Hello,

We make modular electric tightening spindles and sell them from a catalogue to small machine builders. Customers who use automatic screw feeders want a feed output drive: it takes the motor's torque to a 3/8 inch square and pushes that square forward by air through the feeder. We expect to sell 300 a year.

It must deliver 55 N m and run at up to 740 rpm, at 1:1 and in the motor's own sense, so that our torque and angle readings stay valid. Full torque comes only in the last part of a turn of each screw. The stroke is 200 mm at 300 mm/s, with a nominal push of 320 N from 4 bar. At full reach the socket may be pushed sideways with 50 N. We want a million cycles on the first grease, with dust from plated screws about.

The motor, gearbox and transducer form one train, 50 mm across and 380 mm long behind its flange. The flange fits over a 35 mm register, 10 mm high, with four M6 screws at 45 by 27 mm, and drives by a 3/8 inch male square to ISO 1174. The station plate has a 38 mm bore on the output axis and four M6 screws, 45 and 70 mm to one side of it and 15 mm above and below. The feeder leaves a 28 mm hole. Air fittings are G1/8. Each end of the stroke needs a 24 V signal, through plugs to EN 175301-803 form A.

Retracted, the square may stand 230 mm ahead of the motor flange, and nothing may reach more than 400 mm behind it. Two drives must work side by side with their squares 55 mm apart. One person fits the drive overhead, so keep it under 4 kg. Our cost should stay below 900 euros.

We have a general machine shop with sheet metal, welding and 3D printing, and regular suppliers for castings, mouldings, extrusions, gears, heat treatment, plating and catalogue parts.

Regards

# The design

**Where the motor goes**

Two motions meet at the square: 55 N m of torque and 200 mm of travel. The simplest layout puts everything in line, with the cylinder behind the motor. The motor train alone takes 380 of the 400 mm behind the flange, so that fails. Putting the whole train on a slide would throw its mass back and forth for every screw. I therefore set the motor beside the output and let only a shaft move.

The motor needs 25 mm from its own axis and the largest round part of the cylinder takes 23 mm, so the axes must be more than 48 mm apart. The end switches also need room between them. I choose 60 mm.

Two gears at 60 mm would be 63 mm over the tips, too wide for squares 55 mm apart, and they would reverse the rotation. A belt on 40 mm pulleys would carry 55 / 0.02 = 2,750 N, and its stretch would enter the angle reading. Three equal gears keep both ratio and sense: module 1.5, 20 teeth, centres of 30 mm, 33 mm over the tips. They fit a head 48 mm thick, rounded to 24 mm radius about the output.

**What the gears carry**

At an efficiency of 0.93 the input takes 55 / 0.93 = 59 N m, or 59 / 0.015 = 3.9 kN at the pitch circle. With a 25 mm face the flank stress is 474 × √(2 × 3,940 / (25 × 30)), about 1,540 MPa. Case-hardened 16MnCr5 carries roughly 1,500 MPa without limit and about 1,650 MPa for a million loadings. Since full torque acts for only part of a turn per screw, a tooth sees it a million times at most. A load factor of 1.15 uses up that margin, so the flanks must be fully rated before release, and ground or widened if they fail. For now I leave them as hobbed and hardened, because grinding them would eat into the 900 euros. Only the running surfaces are ground.

The idler is pushed the same way by both neighbours: 3.9 + 3.7 = 7.6 kN, or 3.8 kN on each bearing. Drawn-cup needle bearings, 20 × 26 × 16, are rated at about 12 kN dynamic, which gives tens of millions of turns at full load. Ball bearings of that rating would be too wide across for 30 mm centres. Hardened washers locate each gear with 0.4 mm of float.

**Torque through a moving shaft**

The output gear is one piece with a long sleeve, whose front 30 mm carry an internal spline. The shaft slides in it. A single key 2 mm high in the same length would bear 55,000 / (7.5 × 2 × 30) = 122 MPa, too much for a sliding joint. An involute spline with 18 teeth of module 0.8 spreads the load: 55,000 / (7.3 × 18 × 1.1 × 30) = 13 MPa if all teeth share, perhaps double in practice. The shaft is splined over 238 mm, so the whole hub is engaged at both ends of travel.

The shaft is 42CrMo4, induction hardened. At the spline's 12.7 mm root the torsion is about 136 MPa. The 9.48 mm square is the weak section: 55,000 / (0.208 × 9.48³) = 310 MPa, and the 4 mm hole for its detent can raise that fourfold at its edge. The standard fixes the square, so the remedy is hard steel, or another socket catch if the fatigue sum, still to be done, fails.

At full stroke the tip stands 231 mm beyond the hub. A side push of 50 N then bends the shaft by 11.6 N m, or 57 MPa at the spline root. Tempered 42CrMo4 yields at some 750 MPa; guidance is the trouble. Held by the 30 mm hub alone the shaft would tilt by all the play of its flanks, so a land on its tail enters the sleeve's ground bore in the second half of the stroke and stretches the hold to 58 mm. The sleeve's front runs in a bronze bush in the nose. I still expect about half a millimetre of play either way at the tip.

**The push**

A cylinder beside the shaft would need a bridge, and 320 N at even 45 mm offset tilts it with 14 N m. I put the cylinder behind the shaft, on its axis. A 32 mm bore gives 0.4 × 804 = 322 N; with a 12 mm rod the return is 276 N. The piston must not spin with the shaft, so the two meet in a swivel: a miniature thrust ball bearing takes the push, a washer and screw take the pull.

The tube is drawn aluminium, 36 by 32 mm, threaded at both ends. Tie rods would only add width beside the motor. The price is a wall of 0.8 mm at the thread's mouth: pressure is harmless there, but 100 N across the rear cap gives about 39 MPa, so the cylinder is no handle.

Return air enters the collar at the tube's front and passes a 3.2 mm channel to the rod side. At 300 mm/s that means 207 cm³/s, or 26 m/s in the channel. The port must point between motor and neighbour, 45° up on the motor's side, yet the collar is screwed in. A ring under its shoulder, faced to suit each unit, sets the angle. That is hand work, but it keeps the joint a plain thread.

Polyurethane rings stop the piston. About 0.8 kg at 0.3 m/s brings only 0.04 J, but the air adds 0.3 J per millimetre of squeeze.

**Making 300 a year**

A cast head would still need its pocket, six bearing seats and every thread cut, so a pattern saves little. Both halves are milled from 6061-T6 plate, with the seats and dowel holes of each in one clamping. They keep about 380 cm³ of metal: 1.0 kg in aluminium against 3.0 kg in steel, which would break the 4 kg limit. Collar, cap and piston are turned from the same alloy. Bushes and swivel are phosphor bronze, because they run on hard steel. The motor register and nose are nickel-plated 42CrMo4.

Bearings, seals, bumpers, ring magnet, breather and screws are bought. So are the two magnetic reed switches, which read the piston through the tube and carry the plugs asked for. They clamp to a 6 mm rail held by two hose clips. A switch's centre can stand anywhere from 90 to 312 mm behind the flange; the magnet stops at 106 and 306. The clamp screws clear the motor by about 5 mm. The drive has no cable of its own.

Lip seals close the gear room, and an oiled felt in the nose wipes dust off the spline. The room round the shaft breathes through a sintered filter.

**Putting it together**

Bearings, dowels, seal and nose go into the housing, then gears and washers, then the rear plate with four M5 screws. Grease goes in through a plugged hole at the front. Shaft, swivel, rod, collar and piston are built on the bench, fed in from behind and tightened by the collar's flats. Tube, cap, rail and switches follow. For new piston seals only the rear air line, the rail with its switches and the tube with its cap come off.

**Check against the request**

- 55 N m: to be tested; the flanks' full rating, the idler's tooth roots and the square's fatigue must be worked out first. 740 rpm: to be tested. Ratio 1:1 and same sense: met. Valid readings: not shown; the 7% loss and about 3.5° of twist in the extended shaft need a correction, still to be worked out.
- Stroke 200 mm: met. Push: 322 N nominal, met; seal friction comes off that. 300 mm/s: to be tested with the station's throttles.
- 50 N sideways: 57 MPa alone and √(57² + 3 × 136²), about 240 MPa, together with full torque, under a third of yield; fatigue at the spline's roots must be worked out, play and spring at the tip tested.
- A million cycles on the first grease, and dust: to be tested.
- Motor flange (35 mm register, M6 at 45 × 27 mm), station plate (38 mm pilot, M6 at 45 and 70 by ±15 mm), 9.48 mm square, G1/8 ports and form A plugs: met.
- End signals: to be tested once the switches are set. The front one stands at 95 mm and 3 mm off the tube, and must be slid back to 106 mm and swung down; the rear one must go from 310 to 306 mm.
- Feeder hole: 25 of 28 mm at the largest, met. Ahead of the flange 204 of 230 mm, met. Behind it 350 of 400 mm, which leaves 50 mm for the air fitting, met.
- Squares 55 mm apart: met with the motors outward, as the heads are 48 mm across. The switches rise about 62 mm above the output axis, so drives stacked flat on flat need their rails turned.
- Mass: about 3.5 kg by estimate, met; to be weighed.
- 900 euros: not costed; quotes are needed. Unground flanks, drawn-cup bearings, stock material without patterns or moulds and bought switches serve it.

There is no brake. A vertical shaft may sink when the air is vented. This stays open: the buyer must say if the station can hold the air, or a rod lock must be added.

design.py (build123d, millimetres) builds the pieces and their assembly, and ends with product, the parts list, where each made piece names the folder of its shop programs. Its other words: bodies: what moves as one, the first standing still; joins: how the copies of a body hold; joints: a tree, each at 0 in the pose drawn; stops: copies that meet at the end of a range; couples: gears, screws, belts and cables; order: each copy with the way it comes from, and how far; show: about six seconds of the product at work; stands: false if it is held, hung or bolted down; mounted: what a wall, door or bench holds; part_of: the larger machine; in_place: wound, tied or threaded where it sits; yearly: how many are made in a year; spec: the ratings, loads, sizes and flows of such a product; drives: what moves each axis; tools: tool points with their payload; tolerances: datums, sizes and fits that matter, by piece. Part 1 of 2:

FILE: design.py
"""Feed output drive for an electric tightening spindle: 55 N m, ratio 1:1, 200 mm pneumatic stroke.

The output points along +y, and y = 0 is the input flange. Round pieces lie along their own z,
which points forward in the product.
"""

from math import acos, cos, degrees, hypot, pi, radians, sin, tan

from build123d import *


# Fits and edges
PRESS, THIN_PRESS = 0.06, 0.04  # oversize of a pressed spigot, and of a thin bush
SLIP = 0.03  # play of a pilot or a pin
EDGE = 0.5  # edge break and lead-in
ROOT = 0.4  # radius in a turned shoulder
LIP_LEAD, LIP_LEAD_LENGTH = 0.4, 1.4  # the cone on a shaft's end that a seal's lip slides up
RUNOUT_R = 3  # radius at the ends of a flat on a shaft
COARSE = {3: 0.5, 4: 0.7, 5: 0.8, 6: 1, 8: 1.25}  # ISO 261 pitches
FINE = 1  # pitch of the tube, rod bush and swivel threads
TAP_SINK = 0.4  # countersink beyond a thread's radius
TAP_ROOM = 4  # pitches drilled beyond a blind thread

# Ratings
STROKE, TORQUE, EFFICIENCY, TOP_RPM, AIR_BAR = 200, 55, 0.93, 740, 4
TIP_Y = 204  # installation length, retracted

# Head
HEAD_R, HEAD_CORNER = 24, 1
PLATE_LENGTH, PLATE_REACH = 45, 93
HOUSING_LENGTH, HOUSING_REACH = 62, 90
FRONT_Y = PLATE_LENGTH + HOUSING_LENGTH

# Gear train
MODULE, TEETH, FACE, BACKLASH = 1.5, 20, 25, 0.08
CENTRES = MODULE * TEETH
GEAR_D = MODULE * (TEETH + 2)
IDLER_X, INPUT_X = -CENTRES, -2 * CENTRES
GEAR_XS = (0, IDLER_X, INPUT_X)
HUB_D, HUB_RISE = 25.5, 0.5
HUB_LENGTH = FACE + 2 * HUB_RISE
NEEDLE_BORE, NEEDLE_D, NEEDLE_WIDTH = 20, 26, 16  # HK2016
JOURNAL_D, JOURNAL_LENGTH = NEEDLE_BORE - 0.01, 17  # h6
NEEDLE_SEAT_D = NEEDLE_D - 0.03  # R6, as a drawn cup needs in aluminium
NEEDLE_SEAT = NEEDLE_WIDTH + EDGE
WASHER_D, WASHER_T, GEAR_FLOAT = 28, 1, 0.4
POCKET_D, POCKET_WAIST_R = 34.5, 2
POCKET_DEPTH = HUB_LENGTH + 2 * WASHER_T + GEAR_FLOAT
GEAR_Y = PLATE_LENGTH + WASHER_T + GEAR_FLOAT / 2
INPUT_TURN, OUTPUT_TURN = 45, -27

# Screws and dowels of the head
HEAD_SCREW, HEAD_SCREW_LENGTH, HEAD_SCREW_GRIP, HEAD_SCREW_THREAD = 5, 50, 40, 12
HEAD_SCREW_CLEAR, HEAD_SCREW_BORE = 5.5, 9
HEAD_SCREWS = [(x, side * y) for x, y in ((-17.5, 18), (-82, 17)) for side in (1, -1)]
DOWEL_D, DOWEL_LENGTH, DOWEL_SEAT, DOWEL_ROOM = 5, 16, 10, 3
DOWEL_TIGHT, DOWEL_FREE = 4.98, 5.03  # reamed in the housing and in the plate
DOWELS = [(-45, 18), (-83.5, 0)]

# Input flange and station face
FLANGE_THREAD, FLANGE_DEPTH, FLANGE_PITCH = 6, 12, (45, 27)
FLANGE_HOLES = [(INPUT_X + i * FLANGE_PITCH[0] / 2, k * FLANGE_PITCH[1] / 2) for i in (1, -1) for k in (1, -1)]
MOUNT_HOLES = [(x, side * 15) for x in (-45, -70) for side in (1, -1)]

# Grease plug, in a notch at the lower front edge of the housing
GREASE_AT, GREASE_NOTCH, GREASE_NOTCH_DEPTH = (-28, 17.5), 10, 5.5
GREASE_SCREW, GREASE_SCREW_LENGTH, GREASE_THREAD = 5, 8, 10  # closes a channel to the gear room
GREASE_DEPTH = HOUSING_LENGTH - GREASE_NOTCH_DEPTH - POCKET_DEPTH + EDGE

# Input boss and coupling
BOSS_D, BOSS_HEIGHT, BOSS_BORE, BOSS_CHAMFER = 35, 10, 26, 1
BOSS_SEAT_D, BOSS_SEAT, INPUT_CLEAR_D = 32, 10, 24.5
STUB_D, STUB_LENGTH = 18, 11  # the seal's track, smaller than the bearing that passes over it
INPUT_SEAL_D, INPUT_SEAL_Y, INPUT_SEAL_WIDTH = 28, 2, 7  # against a shoulder in the boss
COUPLING, COUPLING_CORNER = 9.62, 0.5  # ISO 1174 female square, 3/8 inch
COUPLING_BORE, COUPLING_LENGTH, COUPLING_LEAD_IN, CHIP_ROOM_D, CHIP_ROOM = 10, 14, 1.8, 14, 3

# Sliding involute spline
SPLINE_MODULE, SPLINE_TEETH, SPLINE_ANGLE, SPLINE_SHIFT, SPLINE_PLAY = 0.8, 18, 25, 0.2, 0.12
SPLINE_D, SPLINE_BORE, SPLINE_HUB_D, SPLINE_HUB = 15.7, 13.5, 15.9, 30
HUB_CLEAR = 4  # between swivel and hub at full stroke
SLEEVE_D, SLEEVE_TIP_D, SLEEVE_TIP = 19.4, 18.3, 19
SLEEVE_BORE, SLEEVE_GUIDE = 16.25, 97.5  # ground so far: it guides the swivel body, and with it the tail of the extended shaft
SLEEVE_DRILL, SLEEVE_FUNNEL = 16, 2
OUTPUT_SEAL_WIDTH = 4
OUTPUT_SEAT = NEEDLE_SEAT + EDGE + OUTPUT_SEAL_WIDTH
SLEEVE_TAIL = WASHER_T + OUTPUT_SEAT + EDGE

# Nose, its flanged bush and the wiper in the flange
NOSE_D, NOSE_LENGTH, NOSE_MARK_AT, NOSE_MARK = 22, 70, 27, (0.5, 0.25)
PILOT_D, PILOT_HEIGHT = 38, 5  # centres the drive in the station's plate
NOSE_SEAT_D, NOSE_SEAT, NOSE_BORE = 25, 11, 20
RING_D, RING_LENGTH, RING_CHAMFER = 25, 7, 1.2
RING_SHANK, RING_BORE, RING_LIP, RING_LIP_BORE = 14, 18.4, 0.8, 17
WIPER_D, WIPER_T, WIPER_GRIP, WIPER_ROOM_D, WIPER_ROOM = 21, 3, 0.1, 21.5, 3.2
NOSE_END_Y = FRONT_Y + NOSE_LENGTH
HUB_END_Y = NOSE_END_Y - RING_LIP - WIPER_ROOM
SLEEVE_END = HUB_END_Y - GEAR_Y

# Output shaft
SQUARE, SQUARE_LENGTH = 9.48, 11  # ISO 1174 driving square, 3/8 inch
SHANK_D = 12.6
PLUNGER_D, PLUNGER_PRESS, PLUNGER_LENGTH, PLUNGER_BALL, PLUNGER_RISE = 4, 0.025, 5, 3, 0.9
SHAFT_Y = HUB_END_Y - SPLINE_HUB - HUB_CLEAR - STROKE
SPLINE_LENGTH = NOSE_END_Y - SHAFT_Y
SHAFT_END = TIP_Y - SHAFT_Y
PLUNGER_AT = SHAFT_END - SQUARE_LENGTH / 2

# Swivel: its body is screwed on the shaft's tail, and turns on a pin of the piston rod
TAIL_PILOT_D, TAIL_PILOT, TAIL_RELIEF = 10.5, 2.5, (8.5, 1.5)
TAIL_D = TAIL_PILOT_D - 0.04  # ground with the spline's tips
PIN_D, SWIVEL_FLOAT = 6, 0.4
THRUST_D, THRUST_HEIGHT, THRUST_SEAT = 12, 4.5, 4  # F6-12M
SWIVEL_LIP, SWIVEL_ROOM, SWIVEL_THREAD, SWIVEL_GRIP = 4, 5, 10, 11
SWIVEL_D, SWIVEL_LAND = SLEEVE_BORE - 0.05, 4  # at full stroke the land stays clear of the step that ends the sleeve's ground bore
SWIVEL_FLATS, SWIVEL_FLAT_LENGTH = 14, 12  # they take a spanner, and let the air past the land
SWIVEL_LENGTH = SWIVEL_LIP + SWIVEL_ROOM + SWIVEL_GRIP
PIN_LENGTH = THRUST_HEIGHT + SWIVEL_LIP + SWIVEL_FLOAT
PIN_SCREW, PIN_SCREW_LENGTH, PIN_WASHER_D, PIN_WASHER_T = 3, 8, 8, 1
ROD_Y = SHAFT_Y - SWIVEL_LENGTH - THRUST_HEIGHT

# Cylinder
TUBE_D, CYLINDER_END = 36, 350
BORE_D = 32
COLLAR_D, COLLAR_LENGTH, COLLAR_CHAMFER = 46, 56, 1.5
# The neck is a clocking ring. It is faced to suit each collar and plate, by half the thread's pitch either way at most,
# so that the tightened collar stands within 3 degrees of COLLAR_TURN: its port then points past the transducer and the next spindle.
NECK_D, NECK_LENGTH, NECK_BORE, COLLAR_TURN = 42, 4, 28.1, 45
COLLAR_FLATS, COLLAR_FLAT_FROM, COLLAR_FLAT_TO, COLLAR_FLAT_TURN = 41, 10, 25, -10
CAP_LENGTH, CAP_FLATS, CAP_TURN = 6, 32, -5
CAP_Y = CAP_LENGTH - CYLINDER_END
TUBE_LENGTH = -COLLAR_LENGTH - CAP_Y
COLLAR_PILOT_D, COLLAR_PILOT, COLLAR_RELIEF = 28, 4, (23.7, 3)
COLLAR_THREAD, COLLAR_PITCH, COLLAR_SPIGOT, COLLAR_BORE = 26, 1.5, 17, 17
TUBE_THREAD, TUBE_SPIGOT = 34, 12  # its crests clear the piston's lips
TUBE_RUNOUT, TUBE_CONE = 1.5, 15  # behind the thread a cone leads the lips into the bore
BUSH_THREAD, BUSH_SPIGOT = 20, 12

# Sealed screw joints: pilot land, O-ring groove, thread
CORD, THIN_CORD, GLAND_DEPTH, LAND = 1.5, 1, 1.2, 1.5
SEALED = {TUBE_THREAD: (34.4, 32, 2.5), BUSH_THREAD: (20.5, 19, 1.5)}  # the socket's mouth, the groove's root and its width
MOUTH_DEPTH, RELIEF_OVER, RELIEF_WIDTH = 5, 0.3, 2

# Air ports: G1/8 to ISO 228, with the spot face of ISO 1179-1
PORT_D, PORT_PITCH, PORT_DRILL, PORT_THREAD = 9.728, 0.907, 8.8, 8
PORT_AT, PORT_SPOT_D, PORT_SPOT_R, PORT_DEPTH = 39, 18, 21, 10.5  # return port in the collar
CHANNEL_D, CHANNEL_R, CHANNEL_DEPTH = 3.2, 12.8, 26.5
PLUG_D, PLUG_HEAD, PLUG_LENGTH, PLUG_KEY = 15, 2, 6, 5

# Breather opposite the return port: the room round the shaft draws its air here
BREATHER_THREAD, BREATHER_D, BREATHER_LENGTH, BREATHER_KEY = 5, 8, 5, 2.5
BREATHER_SPOT_D, BREATHER_TAPPED = 10, 7

# Rod, rod bush and piston
ROD_BORE = 12
ROD_D = ROD_BORE - 0.05  # before its chrome; plain all along, for the seal
STEM_D, STEM_BORE, STEM_LENGTH, STEM_THREAD = 8, 8.03, 40, 14
STEM_KEY, STEM_KEY_DEPTH, STEM_KEY_DRILL = 4, 4, (4.1, 5.5)  # a hexagon key holds the rod while nut and screw are tightened
BUSH_D, BUSH_FLATS, BUSH_FLAT_LENGTH, BUSH_BODY = 23, 21, 8, 27.5
BUSH_RECESS_D, BUSH_RECESS = 16.75, 19
ROD_SEAL_D, ROD_SEAL_WIDTH, ROD_SEAL_GROOVE = 18, 3.6, 4
BUMPER_D, BUMPER_BORE, BUMPER_T, BUMPER_PROUD, BUMPER_GRIP = 22, 17, 5, 2, 0.3  # pressed into the rear cap, the bore still clears the corners of the piston nut
BARB_GRIP, BARB_UNDERCUT = 1.2, 1.5  # a barb bites into each bumper
BUSH_Y = -COLLAR_LENGTH - TUBE_SPIGOT
ROD_SEAL_AT = -BUSH_BODY + LAND
DISC_Y = BUSH_Y - BUSH_BODY - BUMPER_T - STROKE
ROD_LENGTH = ROD_Y - DISC_Y
PISTON_D, PISTON_BODY, PISTON_LAND, DISC_T = 31.4, 21, 2, 3
MAGNET_D, MAGNET_BORE, MAGNET_T, MAGNET_PLAY = 31, 22, 5, 0.3
PISTON_LENGTH = PISTON_BODY + MAGNET_T + MAGNET_PLAY
PISTON_Y = DISC_Y - DISC_T - PISTON_LENGTH
CUP_ROOT_D, CUP_WIDTH, CUP_GROOVE = 24, 3.25, 3.5
CUP_ATS = (PISTON_LAND, PISTON_BODY - PISTON_LAND - CUP_GROOVE)
GUIDE_ROOT_D, GUIDE_WIDTH, GUIDE_GROOVE = 29, 5.6, 5.8
GUIDE_AT = (PISTON_BODY - GUIDE_GROOVE) / 2
STEM_GLAND_D, STEM_GLAND = STEM_D + 2 * GLAND_DEPTH, 2
CAP_BUMPER_AT = PISTON_Y - BUMPER_T - CAP_Y
NUT_ROOM_D, NUT_ROOM_AT = 17, 2
# At either end of the stroke the air reaches the whole piston: by a slot under the rear bumper, and by holes in the disc that bridge the front one
BYPASS_LENGTH, BYPASS_WIDTH, BYPASS_DEPTH = 29, 5, 2.5
DISC_HOLE_D, DISC_HOLES = 6, [(side * 9.5, 0) for side in (1, -1)]

# Switch rail and bands
RAIL_D, RAIL_CRANK, RAIL_TURN, RAIL_BEND_R, RAIL_BEND, RAIL_FOOT = 6, 3, -61, 9, 30, 10
RAIL_FROM_Y, RAIL_TO_Y = -346, -56.5
FOOT_R = (TUBE_D + RAIL_D) / 2
CRANK_STRAIGHT = (RAIL_CRANK - 2 * RAIL_BEND_R * (1 - cos(radians(RAIL_BEND)))) / sin(radians(RAIL_BEND))
CRANK_LENGTH = 2 * RAIL_BEND_R * sin(radians(RAIL_BEND)) + CRANK_STRAIGHT * cos(radians(RAIL_BEND))
RAIL_SPAN = RAIL_TO_Y - RAIL_FROM_Y - 2 * (RAIL_FOOT + CRANK_LENGTH)
BAND_WIDTH, BAND_T, BAND_TAIL, BAND_PITCH, BAND_SLOT, BAND_YS = 8, 0.7, 24, 1.9, (0.8, 5), (-61, -340.5)
WORM_D, WORM_FROM, WORM_TO, WORM_KEY, WORM_HEAD = 8, -2, 8.5, 6, 6

# Switches and their jaws, measured from the rail's axis
SWITCH_SETTINGS = [(-95, 22), (-310, 12.5)]  # place along the rail, lean; the front one is set 3 mm off the tube
LEAN_ON_TUBE, LEAN_SWUNG_OUT = 12.2, 114  # the switch, or its jaw, meets the tube
SWITCH_T, SWITCH_LENGTH, SWITCH_HEIGHT, SWITCH_FOOT, SWITCH_CORNER = 15, 30, 43, 2.2, 1.5
SOCKET, BLADE_PITCH, BLADE = 27, 18, (6, 1.2, 11)  # EN 175301-803 form A
SOCKET_Z = SWITCH_FOOT + SWITCH_HEIGHT - SWITCH_LENGTH / 2
BLADE_ROOT, BLADE_HOLE, LAMP_D, LAMP_X = 3, 2, 3, 7
LID_T, LID_SEAM = 1.8, 0.3
JAW_T, JAW_LENGTH, JAW_BELOW, JAW_ABOVE, JAW_CHAMFER = 7, 28, 4.5, 23, 3.5
JAW_HEEL, JAW_HEEL_GAP, JAW_RELIEF = 3, 0.1, 0.4
JAW_SCREW, JAW_SCREW_LENGTH, JAW_SCREW_CLEAR, JAW_SCREW_BORE = 4, 10, 4.5, 8
CLAMP_SCREWS, CLAMP_SCREW_LENGTH, CLAMP_WASHER = [(6.5, 0)], 14, (4.3, 9, 0.8)  # a hexagon head, for a spanner from above with the motor on
SWITCH_SCREWS, SWITCH_SCREW_SINK, SWITCH_THREAD = [(14, 8), (14, -8)], 4.6, 9.5


def contour(corners):
    """A turned outline. A corner is (diameter, z), with a chamfer's size or, negative, a radius as a third value.
    Gives (diameter, z, radius of the arc that ends there, positive if it turns left)."""
    points = []
    for i, (d, z, *cut) in enumerate(corners):
        if not cut:
            points.append((d, z, 0))
            continue
        here = Vector(d / 2, z)
        back, ahead = ((Vector(c[0] / 2, c[1]) - here).normalized() for c in (corners[i - 1], corners[(i + 1) % len(corners)]))
        radius = max(-cut[0], 0)
        leg = radius / tan(acos(back.dot(ahead)) / 2) if radius else cut[0]
        start, end = here + back * leg, here + ahead * leg
        points += [(2 * start.X, start.Y, 0), (2 * end.X, end.Y, radius if ahead.cross(back).Z > 0 else -radius)]
    return points


def half_section(corners):
    """The sketch of a closed contour, to be revolved about z."""
    points = contour(corners)
    with BuildSketch(Plane.XZ) as section:
        with BuildLine():
            for (d0, z0, _), (d1, z1, radius) in zip(points, points[1:] + points[:1]):
                if radius:
                    RadiusArc((d0 / 2, z0), (d1 / 2, z1), -radius)
                elif hypot(d1 - d0, z1 - z0) > 1e-6:
                    Line((d0 / 2, z0), (d1 / 2, z1))
        make_face()
    return section.sketch


def ring_section(inner_d, outer_d, z, width):
    """The sketch of a plain ring or groove that starts at z."""
    return half_section([(inner_d, z), (outer_d, z), (outer_d, z + width), (inner_d, z + width)])


def polar(radius, angle):
    return radius * cos(angle), radius * sin(angle)


def half_tooth(radius, module, teeth, angle, shift=0, thinning=0):
    """Half the angle that an involute tooth takes up at a radius."""
    pressure = radians(angle)
    there = acos(min(module * teeth / 2 * cos(pressure) / radius, 1))
    return (pi / 2 + 2 * shift * tan(pressure) - thinning / module) / teeth + tan(pressure) - pressure - tan(there) + there


def tooth_gaps(z, module, teeth, angle, shift, thinning, root_radius=0):
    """The sketch of all gaps that the hob cuts, with a tooth on +x."""
    root = module * (teeth / 2 + shift - 1.25)
    foot = max(root, module * teeth / 2 * cos(radians(angle)))
    top = module * (teeth / 2 + shift + 1.1)
    radii = [foot + (top - foot) * (k / 5) ** 1.5 for k in range(6)]
    turns = [pi / teeth - half_tooth(r, module, teeth, angle, shift, thinning) for r in radii]
    with BuildSketch() as gap:
        with BuildLine():
            for side in (1, -1):
                Spline([polar(r, side * t) for r, t in zip(radii, turns)])
                if foot > root:
                    Line(polar(root, side * turns[0]), polar(foot, side * turns[0]))
            Line(polar(root, turns[0]), polar(root, -turns[0]))
            ThreePointArc(polar(top, turns[-1]), (top, 0), polar(top, -turns[-1]))
        make_face()
        if root_radius:
            fillet(gap.vertices().group_by(Axis.X)[0], root_radius)
    with BuildSketch(Plane.XY.offset(z)) as gaps:
        with PolarLocations(0, teeth, start_angle=180 / teeth):
            add(gap.sketch)
    return gaps.sketch


def spline_outline(flank, teeth):
    """The outline of a splined hole with a groove on +x; flank lists radii and the groove's half angle there."""
    tooth = [(r, -t) for r, t in flank] + flank[::-1]
    return [polar(r, t + 2 * pi * k / teeth) for k in range(teeth) for r, t in tooth]


def flats(z, across, turn=0):
    """The sketch of what is milled away for two spanner flats, square to y before the turn."""
    with BuildSketch(Plane.XY.offset(z)) as sketch:
        with PolarLocations(across, 2, start_angle=90 + turn):
            Rectangle(across, 2 * across)
    return sketch.sketch


def side_flats(plane, across, start, end):
    """The sketch of two opposite flats along z that run out in the cutter's radius."""
    with BuildSketch(plane) as sketch:
        with Locations([(side * across, (start + end) / 2) for side in (1, -1)]):
            RectangleRounded(across, end - start + 2 * RUNOUT_R, RUNOUT_R)
    return sketch.sketch


def head_outline(reach):
    """The head's section: round about the output, square at the input."""
    with BuildSketch() as outline:
        Circle(HEAD_R)
        Rectangle(reach, 2 * HEAD_R, align=(Align.MAX, Align.CENTER))
        fillet(outline.vertices().group_by(Axis.X)[0], HEAD_CORNER)
    return outline.sketch


def on_face(points, z, down=False):
    """Places for holes that enter a face at z, from above or from below."""
    return [Location((x, y, z), (180 * down, 0, 0)) for x, y in points]


def bored(d, depth, lead_in=EDGE):
    """A hole with a lead-in at the current places."""
    CounterSinkHole(d / 2, d / 2 + lead_in, depth, counter_sink_angle=90)


def drill_depth(thread, depth):
    return depth + TAP_ROOM * COARSE[thread]


def tapped(thread, depth):
    """A blind coarse thread at the current places."""
    bored(thread, depth, TAP_SINK)
    Hole((thread - COARSE[thread]) / 2, drill_depth(thread, depth))


def lip_lead(d, z, way):
    """Corners of a seal's lead-in on a shaft that ends at z, from the end inward; way is the side on which the shaft lies."""
    return [(d - 2 * LIP_LEAD, z), (d, z + way * LIP_LEAD_LENGTH)]


def sealed_spigot(thread, length, z, way):
    """Corners of a threaded spigot on the shoulder at z, from its end inward; way is the side on which it stands."""
    mouth, _, width = SEALED[thread]
    return [(thread, z + way * length, 0.8), (thread, z + way * (LAND + width / 2)), (mouth - 2 * SLIP, z + way * (LAND + width / 4)), (mouth - 2 * SLIP, z, -ROOT)]


def sealed_socket(thread, length, z, way, runout=0.0):
    """Corners of the socket for such a spigot, from the mouth at z inward."""
    mouth = SEALED[thread][0]
    return [(mouth, z, 0.3), (mouth, z + way * MOUTH_DEPTH), (thread - FINE, z + way * (MOUTH_DEPTH + 0.7)), (thread - FINE, z + way * (length + 1 + runout))]


def gland(thread, z, way):
    """The O-ring groove of a sealed spigot: root diameter, outer diameter, start and width."""
    _, root, width = SEALED[thread]
    return root, thread + 1, z + way * LAND + min(way, 0) * width, width


def socket_thread(thread, length, z, way):
    """The thread of a sealed socket, as a ring to cut: inner diameter, within the bore, major diameter, start and length."""
    return thread - FINE - 1, thread, min(z + way * MOUTH_DEPTH, z + way * (length + 1)), length + 1 - MOUTH_DEPTH


def socket_relief(thread, length, z, way):
    """The run-out groove behind a sealed socket's thread, open to the collar's bore."""
    return COLLAR_BORE - 0.5, thread + RELIEF_OVER, z + way * (length + 1) + min(way, 0) * RELIEF_WIDTH, RELIEF_WIDTH


# The head

def pocket_outline():
    with BuildSketch() as pocket:
        with Locations([(x, 0) for x in GEAR_XS]):
            Circle(POCKET_D / 2)
        fillet(pocket.vertices().filter_by(lambda v: abs(v.Y) > 1), POCKET_WAIST_R)
    return pocket.sketch


def make_gear_housing():
    with BuildPart() as housing:
        extrude(head_outline(HOUSING_REACH), HOUSING_LENGTH)
        chamfer(housing.edges().filter_by(Plane.XY), EDGE)
        extrude(pocket_outline(), POCKET_DEPTH, mode=Mode.SUBTRACT)
        with Locations(on_face([(IDLER_X, 0), (INPUT_X, 0)], POCKET_DEPTH, down=True)):
            bored(NEEDLE_SEAT_D, NEEDLE_SEAT, EDGE / 2)
        with Locations(on_face([(0, 0)], POCKET_DEPTH, down=True)):
            bored(NEEDLE_SEAT_D, OUTPUT_SEAT, EDGE / 2)
        with Locations(on_face(DOWELS, 0, down=True)):
            bored(DOWEL_TIGHT, DOWEL_SEAT)
        with Locations(on_face([(0, 0)], HOUSING_LENGTH)):
            bored(NOSE_SEAT_D, HOUSING_LENGTH - POCKET_DEPTH)
        with Locations(on_face(HEAD_SCREWS, HOUSING_LENGTH)):
            CounterBoreHole(HEAD_SCREW_CLEAR / 2, HEAD_SCREW_BORE / 2, HOUSING_LENGTH - HEAD_SCREW_GRIP)
        with Locations(on_face(MOUNT_HOLES, HOUSING_LENGTH)):
            tapped(FLANGE_THREAD, FLANGE_DEPTH)
        with BuildSketch(Plane.XY.offset(HOUSING_LENGTH)):
            SlotCenterPoint((GREASE_AT[0], HEAD_R), GREASE_AT, GREASE_NOTCH)
        extrude(amount=-GREASE_NOTCH_DEPTH, mode=Mode.SUBTRACT)
        with Locations(on_face([GREASE_AT], HOUSING_LENGTH - GREASE_NOTCH_DEPTH)):
            bored(GREASE_SCREW, GREASE_THREAD, TAP_SINK)
            Hole((GREASE_SCREW - COARSE[GREASE_SCREW]) / 2, GREASE_DEPTH)
    return housing.part


def make_rear_plate():
    with BuildPart() as plate:
        extrude(head_outline(PLATE_REACH), PLATE_LENGTH)
        chamfer(plate.edges().filter_by(Plane.XY), EDGE)
        with Locations(on_face([(IDLER_X, 0), (INPUT_X, 0)], PLATE_LENGTH)):
            bored(NEEDLE_SEAT_D, NEEDLE_SEAT, EDGE / 2)
        with Locations(on_face([(0, 0)], PLATE_LENGTH)):
            bored(NEEDLE_SEAT_D, OUTPUT_SEAT, EDGE / 2)
        with Locations(on_face(DOWELS, PLATE_LENGTH)):
            bored(DOWEL_FREE, DOWEL_LENGTH - DOWEL_SEAT + DOWEL_ROOM)
        with Locations(on_face(HEAD_SCREWS, PLATE_LENGTH)):
            tapped(HEAD_SCREW, HEAD_SCREW_THREAD)
        with Locations(on_face([(0, 0)], 0, down=True)):
            bored(COLLAR_PILOT_D, COLLAR_PILOT + 1)
            Hole(COLLAR_THREAD / 2, COLLAR_SPIGOT + 2 * COLLAR_PITCH)
            Hole((COLLAR_THREAD - COLLAR_PITCH) / 2)
        with Locations(on_face([(INPUT_X, 0)], 0, down=True)):
            bored(BOSS_SEAT_D, BOSS_SEAT + EDGE)
            Hole(INPUT_CLEAR_D / 2)
        with Locations(on_face(FLANGE_HOLES, 0, down=True)):
            tapped(FLANGE_THREAD, FLANGE_DEPTH)
    return plate.part


BOSS_CONTOUR = [(BOSS_BORE, -BOSS_HEIGHT, BOSS_CHAMFER), (BOSS_D, -BOSS_HEIGHT, BOSS_CHAMFER), (BOSS_D, 0), (BOSS_SEAT_D + PRESS, 0, -ROOT),
                (BOSS_SEAT_D + PRESS, BOSS_SEAT, EDGE), (INPUT_SEAL_D, BOSS_SEAT, EDGE), (INPUT_SEAL_D, INPUT_SEAL_Y, -ROOT), (BOSS_BORE, INPUT_SEAL_Y)]


def make_input_boss():
    with BuildPart() as boss:
        revolve(half_section(BOSS_CONTOUR))
    return boss.part


NOSE_END = NOSE_LENGTH - RING_LENGTH
NOSE_CONTOUR = [(NOSE_BORE, -NOSE_SEAT, EDGE), (NOSE_SEAT_D + PRESS, -NOSE_SEAT, EDGE), (NOSE_SEAT_D + PRESS, 0, -ROOT), (PILOT_D - SLIP, 0, EDGE),
                (PILOT_D - SLIP, PILOT_HEIGHT, 1), (NOSE_D, PILOT_HEIGHT, -ROOT), (NOSE_D, NOSE_END, 0.2), (NOSE_BORE, NOSE_END, 0.3)]
NOSE_GROOVE = (NOSE_D - 2 * NOSE_MARK[1], NOSE_D + 1, NOSE_MARK_AT, NOSE_MARK[0])


def make_output_nose():
    with BuildPart() as nose:
        revolve(half_section(NOSE_CONTOUR))
        revolve(ring_section(*NOSE_GROOVE), mode=Mode.SUBTRACT)
    return nose.part


RING_CONTOUR = [(RING_BORE, -RING_SHANK, 0.3), (NOSE_BORE + THIN_PRESS, -RING_SHANK, 0.3), (NOSE_BORE + THIN_PRESS, 0, -ROOT / 2), (RING_D, 0, 0.3), (RING_D, RING_LENGTH, RING_CHAMFER),
                (RING_LIP_BORE, RING_LENGTH, 0.3), (RING_LIP_BORE, RING_LENGTH - RING_LIP - 1), (RING_BORE, RING_LENGTH - RING_LIP - 1)]
WIPER_SLOT = (RING_LIP_BORE - 0.5, WIPER_ROOM_D, RING_LENGTH - RING_LIP - WIPER_ROOM, WIPER_ROOM)


def make_nose_bush():
    with BuildPart() as bush:
        revolve(half_section(RING_CONTOUR))
        revolve(ring_section(*WIPER_SLOT), mode=Mode.SUBTRACT)
    return bush.part


WIPER_HOLE = spline_outline([(d / 2, half_tooth(d / 2, SPLINE_MODULE, SPLINE_TEETH, SPLINE_ANGLE, SPLINE_SHIFT, SPLINE_PLAY))
                             for d in (SPLINE_BORE - 0.4, SPLINE_D - WIPER_GRIP)], SPLINE_TEETH)


def make_spline_wiper():
    """Oiled felt that fills the spline's gaps and turns with the shaft."""
    with BuildPart() as wiper:
        with BuildSketch():
            Circle(WIPER_D / 2)
            Polygon(*WIPER_HOLE, align=None, mode=Mode.SUBTRACT)
        extrude(amount=WIPER_T)
    return wiper.part


# The gears: z = 0 is the rear thrust face

GEAR_BLANK = [(JOURNAL_D, 0, -ROOT), (HUB_D, 0), (HUB_D, HUB_RISE, -ROOT), (GEAR_D, HUB_RISE, EDGE), (GEAR_D, HUB_RISE + FACE, EDGE),
              (HUB_D, HUB_RISE + FACE, -ROOT), (HUB_D, HUB_LENGTH), (JOURNAL_D, HUB_LENGTH, -ROOT)]
GEAR_END = HUB_LENGTH + JOURNAL_LENGTH
IDLER_CONTOUR = [(0, -JOURNAL_LENGTH), (JOURNAL_D, -JOURNAL_LENGTH, 0.8), *GEAR_BLANK, (JOURNAL_D, GEAR_END, 0.8), (0, GEAR_END)]
STUB_END = STUB_LENGTH - GEAR_Y
INPUT_CONTOUR = [(0, -GEAR_Y), *lip_lead(STUB_D, -GEAR_Y, 1), (STUB_D, STUB_END, -ROOT), (JOURNAL_D, STUB_END, 0.3), *GEAR_BLANK, (JOURNAL_D, GEAR_END, 0.8), (0, GEAR_END)]
CHIP_GROOVE = (COUPLING_BORE - 0.5, CHIP_ROOM_D, COUPLING_LENGTH - GEAR_Y, CHIP_ROOM)
COUPLING_DEPTH = COUPLING_LENGTH + CHIP_ROOM + 1
SLEEVE_STEP = HUB_LENGTH + WASHER_T + OUTPUT_SEAT
HUB_START = SLEEVE_END - SPLINE_HUB
SLEEVE_BORE_END = HUB_START - (SLEEVE_DRILL - SPLINE_BORE) / 2 / tan(radians(59))
SLEEVE_GUIDE_FROM = SLEEVE_FUNNEL - SLEEVE_TAIL
SLEEVE_GUIDE_TO = SLEEVE_GUIDE_FROM + SLEEVE_GUIDE
SLEEVE_CONTOUR = [(SLEEVE_BORE + 2 * EDGE, -SLEEVE_TAIL), *lip_lead(JOURNAL_D, -SLEEVE_TAIL, 1), *GEAR_BLANK, (JOURNAL_D, SLEEVE_STEP - 0.5), (SLEEVE_D, SLEEVE_STEP + 1),
                  (SLEEVE_D, SLEEVE_END - SLEEVE_TIP - 2), (SLEEVE_TIP_D, SLEEVE_END - SLEEVE_TIP), (SLEEVE_TIP_D, SLEEVE_END, 0.3), (SPLINE_BORE, SLEEVE_END, EDGE),
                  (SPLINE_BORE, HUB_START), (SLEEVE_DRILL, SLEEVE_BORE_END), (SLEEVE_DRILL, SLEEVE_GUIDE_TO), (SLEEVE_BORE, SLEEVE_GUIDE_TO), (SLEEVE_BORE, SLEEVE_GUIDE_FROM)]
HUB_FLANK_DS = [SPLINE_BORE - 0.1 + (SPLINE_HUB_D - SPLINE_BORE + 0.1) * k / 6 for k in range(7)]
SPLINE_BROACH = spline_outline([(d / 2, half_tooth(d / 2, SPLINE_MODULE, SPLINE_TEETH, SPLINE_ANGLE, SPLINE_SHIFT)) for d in HUB_FLANK_DS], SPLINE_TEETH)
HUB_FLANKS = [SPLINE_BROACH[k:k + len(HUB_FLANK_DS)] for k in range(0, len(SPLINE_BROACH), len(HUB_FLANK_DS))]


def gear_gaps():
    return tooth_gaps(HUB_RISE, MODULE, TEETH, 20, 0, BACKLASH, root_radius=0.35 * MODULE)


def make_idler_gear():
    with BuildPart() as gear:
        revolve(half_section(IDLER_CONTOUR))
        extrude(gear_gaps(), FACE, mode=Mode.SUBTRACT)
    return gear.part


def make_input_gear():
    with BuildPart() as gear:
        revolve(half_section(INPUT_CONTOUR))
        extrude(gear_gaps(), FACE, mode=Mode.SUBTRACT)
        with Locations(on_face([(0, 0)], -GEAR_Y, down=True)):
            bored(COUPLING_BORE, COUPLING_DEPTH, COUPLING_LEAD_IN)
        revolve(ring_section(*CHIP_GROOVE), mode=Mode.SUBTRACT)
        with BuildSketch(Plane.XY.offset(-GEAR_Y)):
            RectangleRounded(COUPLING, COUPLING, COUPLING_CORNER)
        extrude(amount=COUPLING_LENGTH, mode=Mode.SUBTRACT)
    return gear.part


def make_output_sleeve():
    with BuildPart() as sleeve:
        revolve(half_section(SLEEVE_CONTOUR))
        extrude(gear_gaps(), FACE, mode=Mode.SUBTRACT)
        with BuildSketch(Plane.XY.offset(SLEEVE_END)):
            with BuildLine():
                for flank, following in zip(HUB_FLANKS, HUB_FLANKS[1:] + HUB_FLANKS[:1]):
                    Spline(flank)
                    Line(flank[-1], following[0])
            make_face()
        extrude(amount=-SPLINE_HUB - 2, mode=Mode.SUBTRACT)
    return sleeve.part


# What the feed moves

SHAFT_CONTOUR = [(0, -SWIVEL_GRIP), (SWIVEL_THREAD, -SWIVEL_GRIP, 0.8), (SWIVEL_THREAD, -TAIL_PILOT), (TAIL_D, ROOT - TAIL_PILOT), (TAIL_D, 0, -ROOT),
                 (SPLINE_D, 0, 0.3), (SPLINE_D, SPLINE_LENGTH, 1), (SHANK_D, SPLINE_LENGTH, -ROOT), (SHANK_D, SHAFT_END, 1.2), (0, SHAFT_END)]
TAIL_GROOVE = (TAIL_RELIEF[0], SWIVEL_THREAD + 0.02, -TAIL_PILOT - TAIL_RELIEF[1], TAIL_RELIEF[1])


def make_output_shaft():
    with BuildPart() as shaft:
        revolve(half_section(SHAFT_CONTOUR))
        revolve(ring_section(*TAIL_GROOVE), mode=Mode.SUBTRACT)
        extrude(tooth_gaps(0, SPLINE_MODULE, SPLINE_TEETH, SPLINE_ANGLE, SPLINE_SHIFT, SPLINE_PLAY), SPLINE_LENGTH, mode=Mode.SUBTRACT)
        for plane in (Plane.XZ, Plane.YZ):
            extrude(side_flats(plane, SQUARE, SHAFT_END - SQUARE_LENGTH, SHAFT_END), SHANK_D, both=True, mode=Mode.SUBTRACT)
        with Locations(Location((0, -SQUARE / 2, PLUNGER_AT), (90, 0, 0))):
            bored(PLUNGER_D, PLUNGER_LENGTH, 0.3)
    return shaft.part


SWIVEL_END, SWIVEL_TAPPED = SWIVEL_LENGTH + THRUST_SEAT, SWIVEL_GRIP + 2 * FINE
SWIVEL_CONTOUR = [(TAIL_PILOT_D, 0, ROOT), (SPLINE_D, 0, 0.3), (SPLINE_D, SWIVEL_END - SWIVEL_LAND - 1.5), (SWIVEL_D, SWIVEL_END - SWIVEL_LAND), (SWIVEL_D, SWIVEL_END, EDGE),
                  (THRUST_D + 0.1, SWIVEL_END, 0.3), (THRUST_D + 0.1, SWIVEL_LENGTH, -ROOT / 2), (PIN_D, SWIVEL_LENGTH, 0.3), (PIN_D, SWIVEL_LENGTH - SWIVEL_LIP),
                  (SWIVEL_THREAD - FINE, SWIVEL_LENGTH - SWIVEL_LIP), (SWIVEL_THREAD - FINE, TAIL_PILOT + 1.25), (TAIL_PILOT_D, TAIL_PILOT + 0.5)]


def make_swivel_body():
    with BuildPart() as body:
        revolve(half_section(SWIVEL_CONTOUR))
        with Locations(on_face([(0, 0)], 0, down=True)):
            Hole(SWIVEL_THREAD / 2, SWIVEL_TAPPED)
        extrude(flats(SWIVEL_END - SWIVEL_FLAT_LENGTH, SWIVEL_FLATS), SWIVEL_FLAT_LENGTH, mode=Mode.SUBTRACT)
    return body.part


PIN_END = ROD_LENGTH + PIN_LENGTH
ROD_CONTOUR = [(0, -STEM_LENGTH), (STEM_D, -STEM_LENGTH, 0.9), (STEM_D, 0, -ROOT), *lip_lead(ROD_D, 0, 1), (ROD_D, ROD_LENGTH, 0.3), (PIN_D - SLIP, ROD_LENGTH, -ROOT / 2),
               (PIN_D - SLIP, PIN_END, 0.3), (0, PIN_END)]


def make_piston_rod():
    with BuildPart() as rod:
        revolve(half_section(ROD_CONTOUR))
        with Locations(on_face([(0, 0)], PIN_END)):
            bored(PIN_SCREW, PIN_SCREW_LENGTH, 0.2)
            Hole((PIN_SCREW - COARSE[PIN_SCREW]) / 2, drill_depth(PIN_SCREW, PIN_SCREW_LENGTH))
        with Locations(on_face([(0, 0)], -STEM_LENGTH, down=True)):
            bored(*STEM_KEY_DRILL, 0.3)
        with BuildSketch(Plane.XY.offset(-STEM_LENGTH)):
            RegularPolygon(STEM_KEY / 2, 6, major_radius=False)
        extrude(amount=STEM_KEY_DEPTH, mode=Mode.SUBTRACT)
    return rod.part


PISTON_CONTOUR = [(STEM_BORE, 0, 0.3), (PISTON_D, 0, EDGE), (PISTON_D, PISTON_BODY, 0.3), (MAGNET_BORE - MAGNET_PLAY, PISTON_BODY, -ROOT),
                  (MAGNET_BORE - MAGNET_PLAY, PISTON_LENGTH, EDGE), (STEM_GLAND_D, PISTON_LENGTH, 0.3), (STEM_GLAND_D, PISTON_LENGTH - STEM_GLAND, -ROOT / 2),
                  (STEM_BORE, PISTON_LENGTH - STEM_GLAND)]
PISTON_GROOVES = [*((CUP_ROOT_D, BORE_D, z, CUP_GROOVE) for z in CUP_ATS), (GUIDE_ROOT_D, BORE_D, GUIDE_AT, GUIDE_GROOVE)]


def make_piston():
    with BuildPart() as piston:
        revolve(half_section(PISTON_CONTOUR))
        for groove in PISTON_GROOVES:
            revolve(ring_section(*groove), mode=Mode.SUBTRACT)
    return piston.part


DISC_CONTOUR = [(STEM_BORE, 0, EDGE), (PISTON_D, 0, EDGE), (PISTON_D, DISC_T, EDGE), (STEM_BORE, DISC_T, EDGE)]


def make_magnet_disc():
    with BuildPart() as disc:
        revolve(half_section(DISC_CONTOUR))
        with Locations(on_face(DISC_HOLES, DISC_T)):
            Hole(DISC_HOLE_D / 2)
    return disc.part


# The cylinder

BUSH_END = -BUSH_BODY - BUMPER_T + BUMPER_PROUD
BUSH_CONTOUR = [(ROD_BORE, BUSH_END, EDGE), (BUMPER_BORE + BARB_GRIP, BUSH_END, EDGE), (BUMPER_BORE + BARB_GRIP, -BUSH_BODY), (BUSH_D, -BUSH_BODY, 0.3), (BUSH_D, 0),
                *sealed_spigot(BUSH_THREAD, BUSH_SPIGOT, 0, 1)[::-1], (BUSH_RECESS_D, BUSH_SPIGOT, 0.4), (BUSH_RECESS_D, -BUSH_RECESS), (ROD_BORE, -BUSH_RECESS)]
BUSH_GLAND = gland(BUSH_THREAD, 0, 1)
ROD_SEAL_SLOT = (ROD_BORE - 1, ROD_SEAL_D, ROD_SEAL_AT, ROD_SEAL_GROOVE)
BUSH_UNDERCUT = (BUMPER_BORE + BUMPER_GRIP, BUMPER_D, -BUSH_BODY - BARB_UNDERCUT, BARB_UNDERCUT)
BUSH_FLAT_AT = -BUSH_FLAT_LENGTH - 2


def make_rod_bush():
    with BuildPart() as bush:
        revolve(half_section(BUSH_CONTOUR))
        for groove in (BUSH_GLAND, ROD_SEAL_SLOT, BUSH_UNDERCUT):
            revolve(ring_section(*groove), mode=Mode.SUBTRACT)
        extrude(flats(BUSH_FLAT_AT, BUSH_FLATS), BUSH_FLAT_LENGTH, mode=Mode.SUBTRACT)
    return bush.part


COLLAR_SOCKET = (BUSH_THREAD, BUSH_SPIGOT, BUSH_Y, 1)
COLLAR_CONTOUR = [*sealed_spigot(TUBE_THREAD, TUBE_SPIGOT, -COLLAR_LENGTH, -1), (COLLAR_D, -COLLAR_LENGTH, COLLAR_CHAMFER), (COLLAR_D, -NECK_LENGTH, COLLAR_CHAMFER),
                  (COLLAR_PILOT_D - SLIP, -NECK_LENGTH, -ROOT), (COLLAR_PILOT_D - SLIP, COLLAR_PILOT, EDGE), (COLLAR_THREAD, COLLAR_PILOT),
                  (COLLAR_THREAD, COLLAR_SPIGOT, 1.2), (COLLAR_BORE, COLLAR_SPIGOT, EDGE), (COLLAR_BORE, BUSH_Y + BUSH_SPIGOT + 1), *sealed_socket(*COLLAR_SOCKET)[::-1]]
COLLAR_GLAND = gland(TUBE_THREAD, -COLLAR_LENGTH, -1)
COLLAR_GROOVE = (COLLAR_RELIEF[0], COLLAR_THREAD + EDGE, COLLAR_PILOT, COLLAR_RELIEF[1])
PORT_PLACE, BREATHER_PLACE = (Location((side * PORT_SPOT_R, 0, -PORT_AT), (0, side * 90, 0)) for side in (-1, 1))
BREATHER_DEPTH = PORT_SPOT_R - COLLAR_BORE / 2 + 1


def make_cylinder_collar():
    with BuildPart() as collar:
        revolve(half_section(COLLAR_CONTOUR))
        for groove in (COLLAR_GLAND, COLLAR_GROOVE, socket_thread(*COLLAR_SOCKET), socket_relief(*COLLAR_SOCKET)):
            revolve(ring_section(*groove), mode=Mode.SUBTRACT)
        extrude(flats(-COLLAR_FLAT_TO, COLLAR_FLATS, COLLAR_FLAT_TURN), COLLAR_FLAT_TO - COLLAR_FLAT_FROM, mode=Mode.SUBTRACT)
        # The return port, and the channel that leads from it to the rod side of the piston
        with Locations(PORT_PLACE):
            Cylinder(PORT_SPOT_D / 2, COLLAR_D / 2, align=(Align.CENTER, Align.CENTER, Align.MIN), mode=Mode.SUBTRACT)
            bored(PORT_D, PORT_THREAD, 0.3)
            Hole(PORT_DRILL / 2, PORT_DEPTH)
        with Locations(on_face([(-CHANNEL_R, 0)], BUSH_Y, down=True)):
            Hole(CHANNEL_D / 2, CHANNEL_DEPTH)
        with Locations(BREATHER_PLACE):
            Cylinder(BREATHER_SPOT_D / 2, COLLAR_D / 2, align=(Align.CENTER, Align.CENTER, Align.MIN), mode=Mode.SUBTRACT)
            bored(BREATHER_THREAD, BREATHER_TAPPED, TAP_SINK)
            Hole((BREATHER_THREAD - COARSE[BREATHER_THREAD]) / 2, BREATHER_DEPTH)
    return collar.part


NECK_CONTOUR = [(NECK_BORE, 0, EDGE), (NECK_D, 0, EDGE), (NECK_D, NECK_LENGTH, EDGE), (NECK_BORE, NECK_LENGTH, EDGE)]


def make_clocking_ring():
    with BuildPart() as ring:
        revolve(half_section(NECK_CONTOUR))
    return ring.part


def tube_end(thread, length, z, way):
    """Corners of the tube's socket, and of the cone from there into the bore."""
    corners = sealed_socket(thread, length, z, way, TUBE_RUNOUT)
    crest_d, crest_z = corners[-1]
    return [*corners, (BORE_D, crest_z + way * (crest_d - BORE_D) / 2 / tan(radians(TUBE_CONE)))]


TUBE_SOCKETS = [(TUBE_THREAD, TUBE_SPIGOT, 0, 1), (TUBE_THREAD, TUBE_SPIGOT, TUBE_LENGTH, -1)]
TUBE_EDGE = 0.1
TUBE_CONTOUR = [(TUBE_D, 0, TUBE_EDGE), (TUBE_D, TUBE_LENGTH, TUBE_EDGE), *tube_end(*TUBE_SOCKETS[1]), *tube_end(*TUBE_SOCKETS[0])[::-1]]


def make_cylinder_tube():
    with BuildPart() as tube:
        revolve(half_section(TUBE_CONTOUR))
        for socket in TUBE_SOCKETS:
            revolve(ring_section(*socket_thread(*socket)), mode=Mode.SUBTRACT)
    return tube.part


CAP_CONTOUR = [(PORT_DRILL, -CAP_LENGTH), (TUBE_D, -CAP_LENGTH, 0.3), (TUBE_D, 0, 0.2), *sealed_spigot(TUBE_THREAD, TUBE_SPIGOT, 0, 1)[::-1],
               (BUMPER_D - BARB_GRIP, TUBE_SPIGOT, EDGE), (BUMPER_D - BARB_GRIP, CAP_BUMPER_AT), (NUT_ROOM_D, CAP_BUMPER_AT), (NUT_ROOM_D, NUT_ROOM_AT, -ROOT),
               (PORT_DRILL, NUT_ROOM_AT)]
CAP_GLAND = gland(TUBE_THREAD, 0, 1)
CAP_UNDERCUT = (NUT_ROOM_D - 1, BUMPER_D - BUMPER_GRIP, CAP_BUMPER_AT, BARB_UNDERCUT)


def make_rear_cap():
    with BuildPart() as cap:
        revolve(half_section(CAP_CONTOUR))
        for groove in (CAP_GLAND, CAP_UNDERCUT):
            revolve(ring_section(*groove), mode=Mode.SUBTRACT)
        with Locations(on_face([(0, 0)], -CAP_LENGTH, down=True)):
            bored(PORT_D, PORT_THREAD, 0.3)
        extrude(flats(-CAP_LENGTH, CAP_FLATS), CAP_LENGTH - 1, mode=Mode.SUBTRACT)
        with BuildSketch(Plane.XY.offset(CAP_BUMPER_AT - BYPASS_DEPTH)):
            SlotOverall(BYPASS_LENGTH, BYPASS_WIDTH)
        extrude(amount=TUBE_SPIGOT, mode=Mode.SUBTRACT)
    return cap.part


# The switch mounting

def make_switch_rail():
    """Its feet lie on the y axis; the span between them stands off toward +z."""
    length = RAIL_TO_Y - RAIL_FROM_Y
    knee = RAIL_FOOT + RAIL_BEND_R * tan(radians(RAIL_BEND / 2))
    rise = RAIL_CRANK / tan(radians(RAIL_BEND))
    with BuildPart() as rail:
        with BuildLine(Plane.YZ):
            FilletPolyline((0, 0), (knee, 0), (knee + rise, RAIL_CRANK), (length - knee - rise, RAIL_CRANK), (length - knee, 0), (length, 0), radius=RAIL_BEND_R)
        with BuildSketch(Plane.XZ):
            Circle(RAIL_D / 2)
        sweep()
        chamfer([face.edge() for face in rail.faces().filter_by(Axis.Y)], EDGE)
    return rail.part


def jaw_section():
    """Half of a clamp block: the rail lies on the y axis; the screw draws the heels together first, then squeezes the rail."""
    with BuildSketch(Plane.XZ) as section:
        Polygon((-JAW_BELOW, JAW_RELIEF), (JAW_ABOVE - JAW_HEEL, JAW_RELIEF), (JAW_ABOVE - JAW_HEEL, JAW_HEEL_GAP), (JAW_ABOVE, JAW_HEEL_GAP),
                (JAW_ABOVE, JAW_T), (JAW_CHAMFER - JAW_BELOW, JAW_T), (-JAW_BELOW, JAW_T - JAW_CHAMFER), align=None)
        Circle(RAIL_D / 2, mode=Mode.SUBTRACT)
    return section.sketch


def make_clamp_jaw():
    with BuildPart() as jaw:
        extrude(jaw_section(), JAW_LENGTH / 2, both=True)
        with Locations(on_face(CLAMP_SCREWS, JAW_T)):
            Hole(JAW_SCREW_CLEAR / 2)
    return jaw.part


def make_switch_carrier():
    with BuildPart() as carrier:
        extrude(jaw_section(), JAW_LENGTH / 2, both=True)
        with Locations(on_face(CLAMP_SCREWS, JAW_RELIEF, down=True)):
            bored(JAW_SCREW, JAW_T, TAP_SINK)
        with Locations(on_face(SWITCH_SCREWS, JAW_RELIEF, down=True)):
            CounterBoreHole(JAW_SCREW_CLEAR / 2, JAW_SCREW_BORE / 2, SWITCH_SCREW_SINK)
    return carrier.part


# Bought parts: balls, needles, cages, the plunger's spring and the worm's thread are left out

def make_ring(bore, outside, width, edge=0.0):
    corner = (edge,) if edge else ()
    with BuildPart() as ring:
        revolve(half_section([(bore, 0, *corner), (outside, 0, *corner), (outside, width, *corner), (bore, width, *corner)]))
    return ring.part


def make_split_ring(bore, outside, width, gap):
    with BuildPart() as ring:
        revolve(ring_section(bore, outside, 0, width))
        Box(outside, gap, width, align=(Align.MIN, Align.CENTER, Align.MIN), mode=Mode.SUBTRACT)
    return ring.part


def make_o_ring(bore, cord=CORD):
    with BuildPart() as ring:
        Torus((bore + cord) / 2, cord / 2)
    return ring.part


def make_cup_seal(bore, outside, width, lip=0.3):
    """A U-section seal, open toward +z, with its lips as they stand free."""
    wall = (outside - bore) / 3
    with BuildPart() as seal:
        revolve(half_section([(bore + 0.2, 0), (outside - 0.2, 0), (outside + 2 * lip, width - 0.5), (outside, width), (outside - wall / 2, width), (outside - wall, width / 2),
                              (bore + wall, width / 2), (bore + wall / 2, width), (bore, width), (bore - 2 * lip, width - 0.5)]))
    return seal.part

def make_shaft_seal(bore, outside, width, lip=0.2):
    """A rubber-cased radial seal, open toward +z."""
    wall = (outside - bore) / 3
    with BuildPart() as seal:
        revolve(half_section([(bore + 0.6, 0), (outside + 0.2, 0, 0.4), (outside + 0.2, width, 0.4), (outside - wall, width), (outside - wall, 1.2), (bore + wall, 1.2),
                              (bore + wall, 0.8 * width), (bore + 0.6, 0.8 * width), (bore - 2 * lip, 0.6 * width)]))
    return seal.part


def make_cap_screw(d, length):
    head_d, key = {3: (5.5, 2.5), 4: (7, 3), 5: (8.5, 4)}[d]
    with BuildPart() as screw:
        revolve(half_section([(0, -length), (d, -length, 0.12 * d), (d, 0), (head_d, 0), (head_d, d, 0.1 * d), (0, d)]))
        with BuildSketch(Plane.XY.offset(d)):
            RegularPolygon(key / 2, 6, major_radius=False)
        extrude(amount=-0.55 * d, mode=Mode.SUBTRACT)
    return screw.part


def make_clamp_screw():
    key, head = 7, 2.8
    with BuildPart() as screw:
        with BuildSketch():
            RegularPolygon(key / 2, 6, major_radius=False)
        extrude(amount=head)
        revolve(half_section([(0, 0), (key, 0), (key + 1.5, 0.6), (key + 1.5, head - 0.6), (key, head), (0, head)]), mode=Mode.INTERSECT)
        revolve(half_section([(0, -CLAMP_SCREW_LENGTH), (JAW_SCREW, -CLAMP_SCREW_LENGTH, 0.12 * JAW_SCREW), (JAW_SCREW, 0), (0, 0)]))
    return screw.part


def make_dowel():
    with BuildPart() as dowel:
        revolve(half_section([(0, 0), (DOWEL_D, 0, EDGE), (DOWEL_D, DOWEL_LENGTH, EDGE), (0, DOWEL_LENGTH)]))
    return dowel.part


def make_lock_nut():
    key, height, collar = 13, 6.8, 2.4
    with BuildPart() as nut:
        with BuildSketch():
            RegularPolygon(key / 2, 6, major_radius=False)
        extrude(amount=height)
        revolve(half_section([(0, 0), (key, 0), (key + 3, 1.2), (key + 3, height - 1.2), (key, height), (0, height)]), mode=Mode.INTERSECT)
        revolve(half_section([(0, height), (key - 0.8, height), (key - 0.8, height + collar, 0.9), (0, height + collar)]))
        Hole(STEM_D / 2)
    return nut.part


def make_ball_plunger():
    with BuildPart() as plunger:
        revolve(half_section([(0, -PLUNGER_LENGTH), (PLUNGER_D + PLUNGER_PRESS, -PLUNGER_LENGTH, 0.3), (PLUNGER_D + PLUNGER_PRESS, 0), (0, 0)]))
        with Locations((0, 0, PLUNGER_RISE - PLUNGER_BALL / 2)):
            Sphere(PLUNGER_BALL / 2)
    return plunger.part


def make_screw_plug(d, length, head_d, key):
    with BuildPart() as plug:
        revolve(half_section([(0, -length), (d, -length, 0.6), (d, 0), (head_d, 0), (head_d, PLUG_HEAD, -EDGE), (d, PLUG_HEAD), (1.4 * key, PLUG_HEAD - EDGE), (0, PLUG_HEAD - EDGE)]))
        with BuildSketch(Plane.XY.offset(PLUG_HEAD)):
            RegularPolygon(key / 2, 6, major_radius=False)
        extrude(amount=-key, mode=Mode.SUBTRACT)
    return plug.part


def band_loop(gap):
    """The sketch of the loop round the tube and the rail's foot, that far off them."""
    foot, lean = radians(90 - RAIL_TURN), acos((TUBE_D - RAIL_D) / 2 / FOOT_R)
    centre = Vector(polar(FOOT_R, foot))
    on_tube = [polar(TUBE_D / 2 + gap, foot + a) for a in (lean, pi, -lean)]
    on_rail = [centre + Vector(polar(RAIL_D / 2 + gap, foot + a)) for a in (-lean, 0, lean)]
    with BuildSketch(Plane.XZ) as loop:
        with BuildLine():
            ThreePointArc(*on_tube)
            Line(on_tube[-1], on_rail[0])
            ThreePointArc(*on_rail)
            Line(on_rail[-1], on_tube[0])
        make_face()
    return loop.sketch


def make_worm_band():
    """The tube lies on the y axis, and the worm on top of it."""
    top = TUBE_D / 2 + BAND_T
    worm = Plane((WORM_FROM, 0, top + BAND_T + WORM_D / 2 - EDGE), x_dir=(0, 1, 0), z_dir=(1, 0, 0))
    with BuildPart() as band:
        with BuildSketch(worm):
            Circle(WORM_D / 2)
        extrude(amount=WORM_TO - WORM_FROM)
        fillet(band.edges().sort_by(Axis.X)[-1], 1.5)
        with Locations((WORM_FROM, 0, top + 2 * BAND_T)):
            Box(WORM_TO - WORM_FROM, BAND_WIDTH + 1, WORM_D / 2, align=(Align.MIN, Align.CENTER, Align.MAX))
        with BuildSketch(worm):
            Circle(WORM_KEY / 3)
        extrude(amount=-EDGE)
        with BuildSketch(worm.offset(-EDGE)):
            RegularPolygon(WORM_KEY / 2, 6, major_radius=False)
        extrude(amount=-WORM_HEAD)
        with Locations(worm.offset(-EDGE - WORM_HEAD)):
            Box(1, 2 * WORM_KEY, 3, mode=Mode.SUBTRACT)
        extrude(band_loop(BAND_T), BAND_WIDTH / 2, both=True)
        with Locations((WORM_FROM, 0, top - 0.1)):
            Box(BAND_TAIL + WORM_FROM, BAND_WIDTH, BAND_T, align=(Align.MAX, Align.CENTER, Align.MIN))
        extrude(band_loop(0), BAND_WIDTH, both=True, mode=Mode.SUBTRACT)
        # The worm's slots, on the free tail and round the tube
        with Locations([Location((1.2 - BAND_TAIL + k * BAND_PITCH, 0, top + BAND_T / 2), (0, 0, -8)) for k in range(9)]):
            Box(*BAND_SLOT, 1.5 * BAND_T, mode=Mode.SUBTRACT)
        with Locations([Rot(0, 33 + degrees(k * BAND_PITCH / top), 0) * Location((0, 0, top), (0, 0, -8)) for k in range(14)]):
            Box(*BAND_SLOT, 3 * BAND_T, mode=Mode.SUBTRACT)
    return band.part


SOCKET_FACE = Plane((JAW_T + SWITCH_T, 0, SOCKET_Z), x_dir=(0, 1, 0), z_dir=(1, 0, 0))
BLADE_PLACES = [SOCKET_FACE.location * Rot(0, 0, turn) * Pos(0, BLADE_PITCH / 2, -BLADE_ROOT) for turn in (-90, 0, 90)]
LAMP_PLACE = Pos(JAW_T + LAMP_X, 0, SWITCH_FOOT + SWITCH_HEIGHT)


def make_switch_body():
    """The rail lies on the y axis; the plug faces +x."""
    with BuildPart() as body:
        with BuildSketch(Plane.YZ.offset(JAW_T)):
            with Locations((0, SWITCH_FOOT + SWITCH_HEIGHT / 2)):
                RectangleRounded(SWITCH_LENGTH, SWITCH_HEIGHT, SWITCH_CORNER)
        extrude(amount=SWITCH_T)
        fillet(body.edges().filter_by(Plane.YZ), EDGE)
        # The seam of the lid that carries the plug
        with BuildSketch(Plane.YZ.offset(JAW_T + SWITCH_T - LID_T)):
            with Locations((0, SWITCH_FOOT + SWITCH_HEIGHT / 2)):
                Rectangle(SWITCH_LENGTH + 1, SWITCH_HEIGHT + 1)
                RectangleRounded(SWITCH_LENGTH - 2 * LID_SEAM, SWITCH_HEIGHT - 2 * LID_SEAM, SWITCH_CORNER - LID_SEAM, mode=Mode.SUBTRACT)
        extrude(amount=LID_SEAM, mode=Mode.SUBTRACT)
        with BuildSketch(SOCKET_FACE):
            RectangleRounded(SOCKET, SOCKET, 2.5)
            RectangleRounded(SOCKET - 3, SOCKET - 3, 1.5, mode=Mode.SUBTRACT)
            with GridLocations(BLADE_PITCH, BLADE_PITCH, 2, 2):
                Circle(2.4)
                Circle(1.4, mode=Mode.SUBTRACT)
        extrude(amount=1.2)
        with BuildSketch(SOCKET_FACE):
            Circle(3.8)
            Circle(1.5, mode=Mode.SUBTRACT)
        extrude(amount=4)
        with Locations(BLADE_PLACES):
            add(make_switch_blade(), mode=Mode.SUBTRACT)
        with Locations(LAMP_PLACE):
            add(make_switch_lamp(), mode=Mode.SUBTRACT)
        with Locations([Location((JAW_T, y, z), (0, -90, 0)) for z, y in SWITCH_SCREWS]):
            Hole(JAW_SCREW / 2, SWITCH_THREAD)
    return body.part


def make_switch_blade():
    with BuildPart() as blade:
        Box(*BLADE[:2], BLADE[2] + BLADE_ROOT, align=(Align.CENTER, Align.CENTER, Align.MIN))
        chamfer(blade.edges().filter_by(Axis.Y).group_by(Axis.Z)[-1], 0.8)
        Box(BLADE[0] + 2, BLADE[1], BLADE_ROOT / 2, align=(Align.CENTER, Align.CENTER, Align.MIN))
        with Locations(Location((0, 0, BLADE_ROOT + BLADE[2] - 2 * BLADE_HOLE), (90, 0, 0))):
            Hole(BLADE_HOLE / 2)
    return blade.part
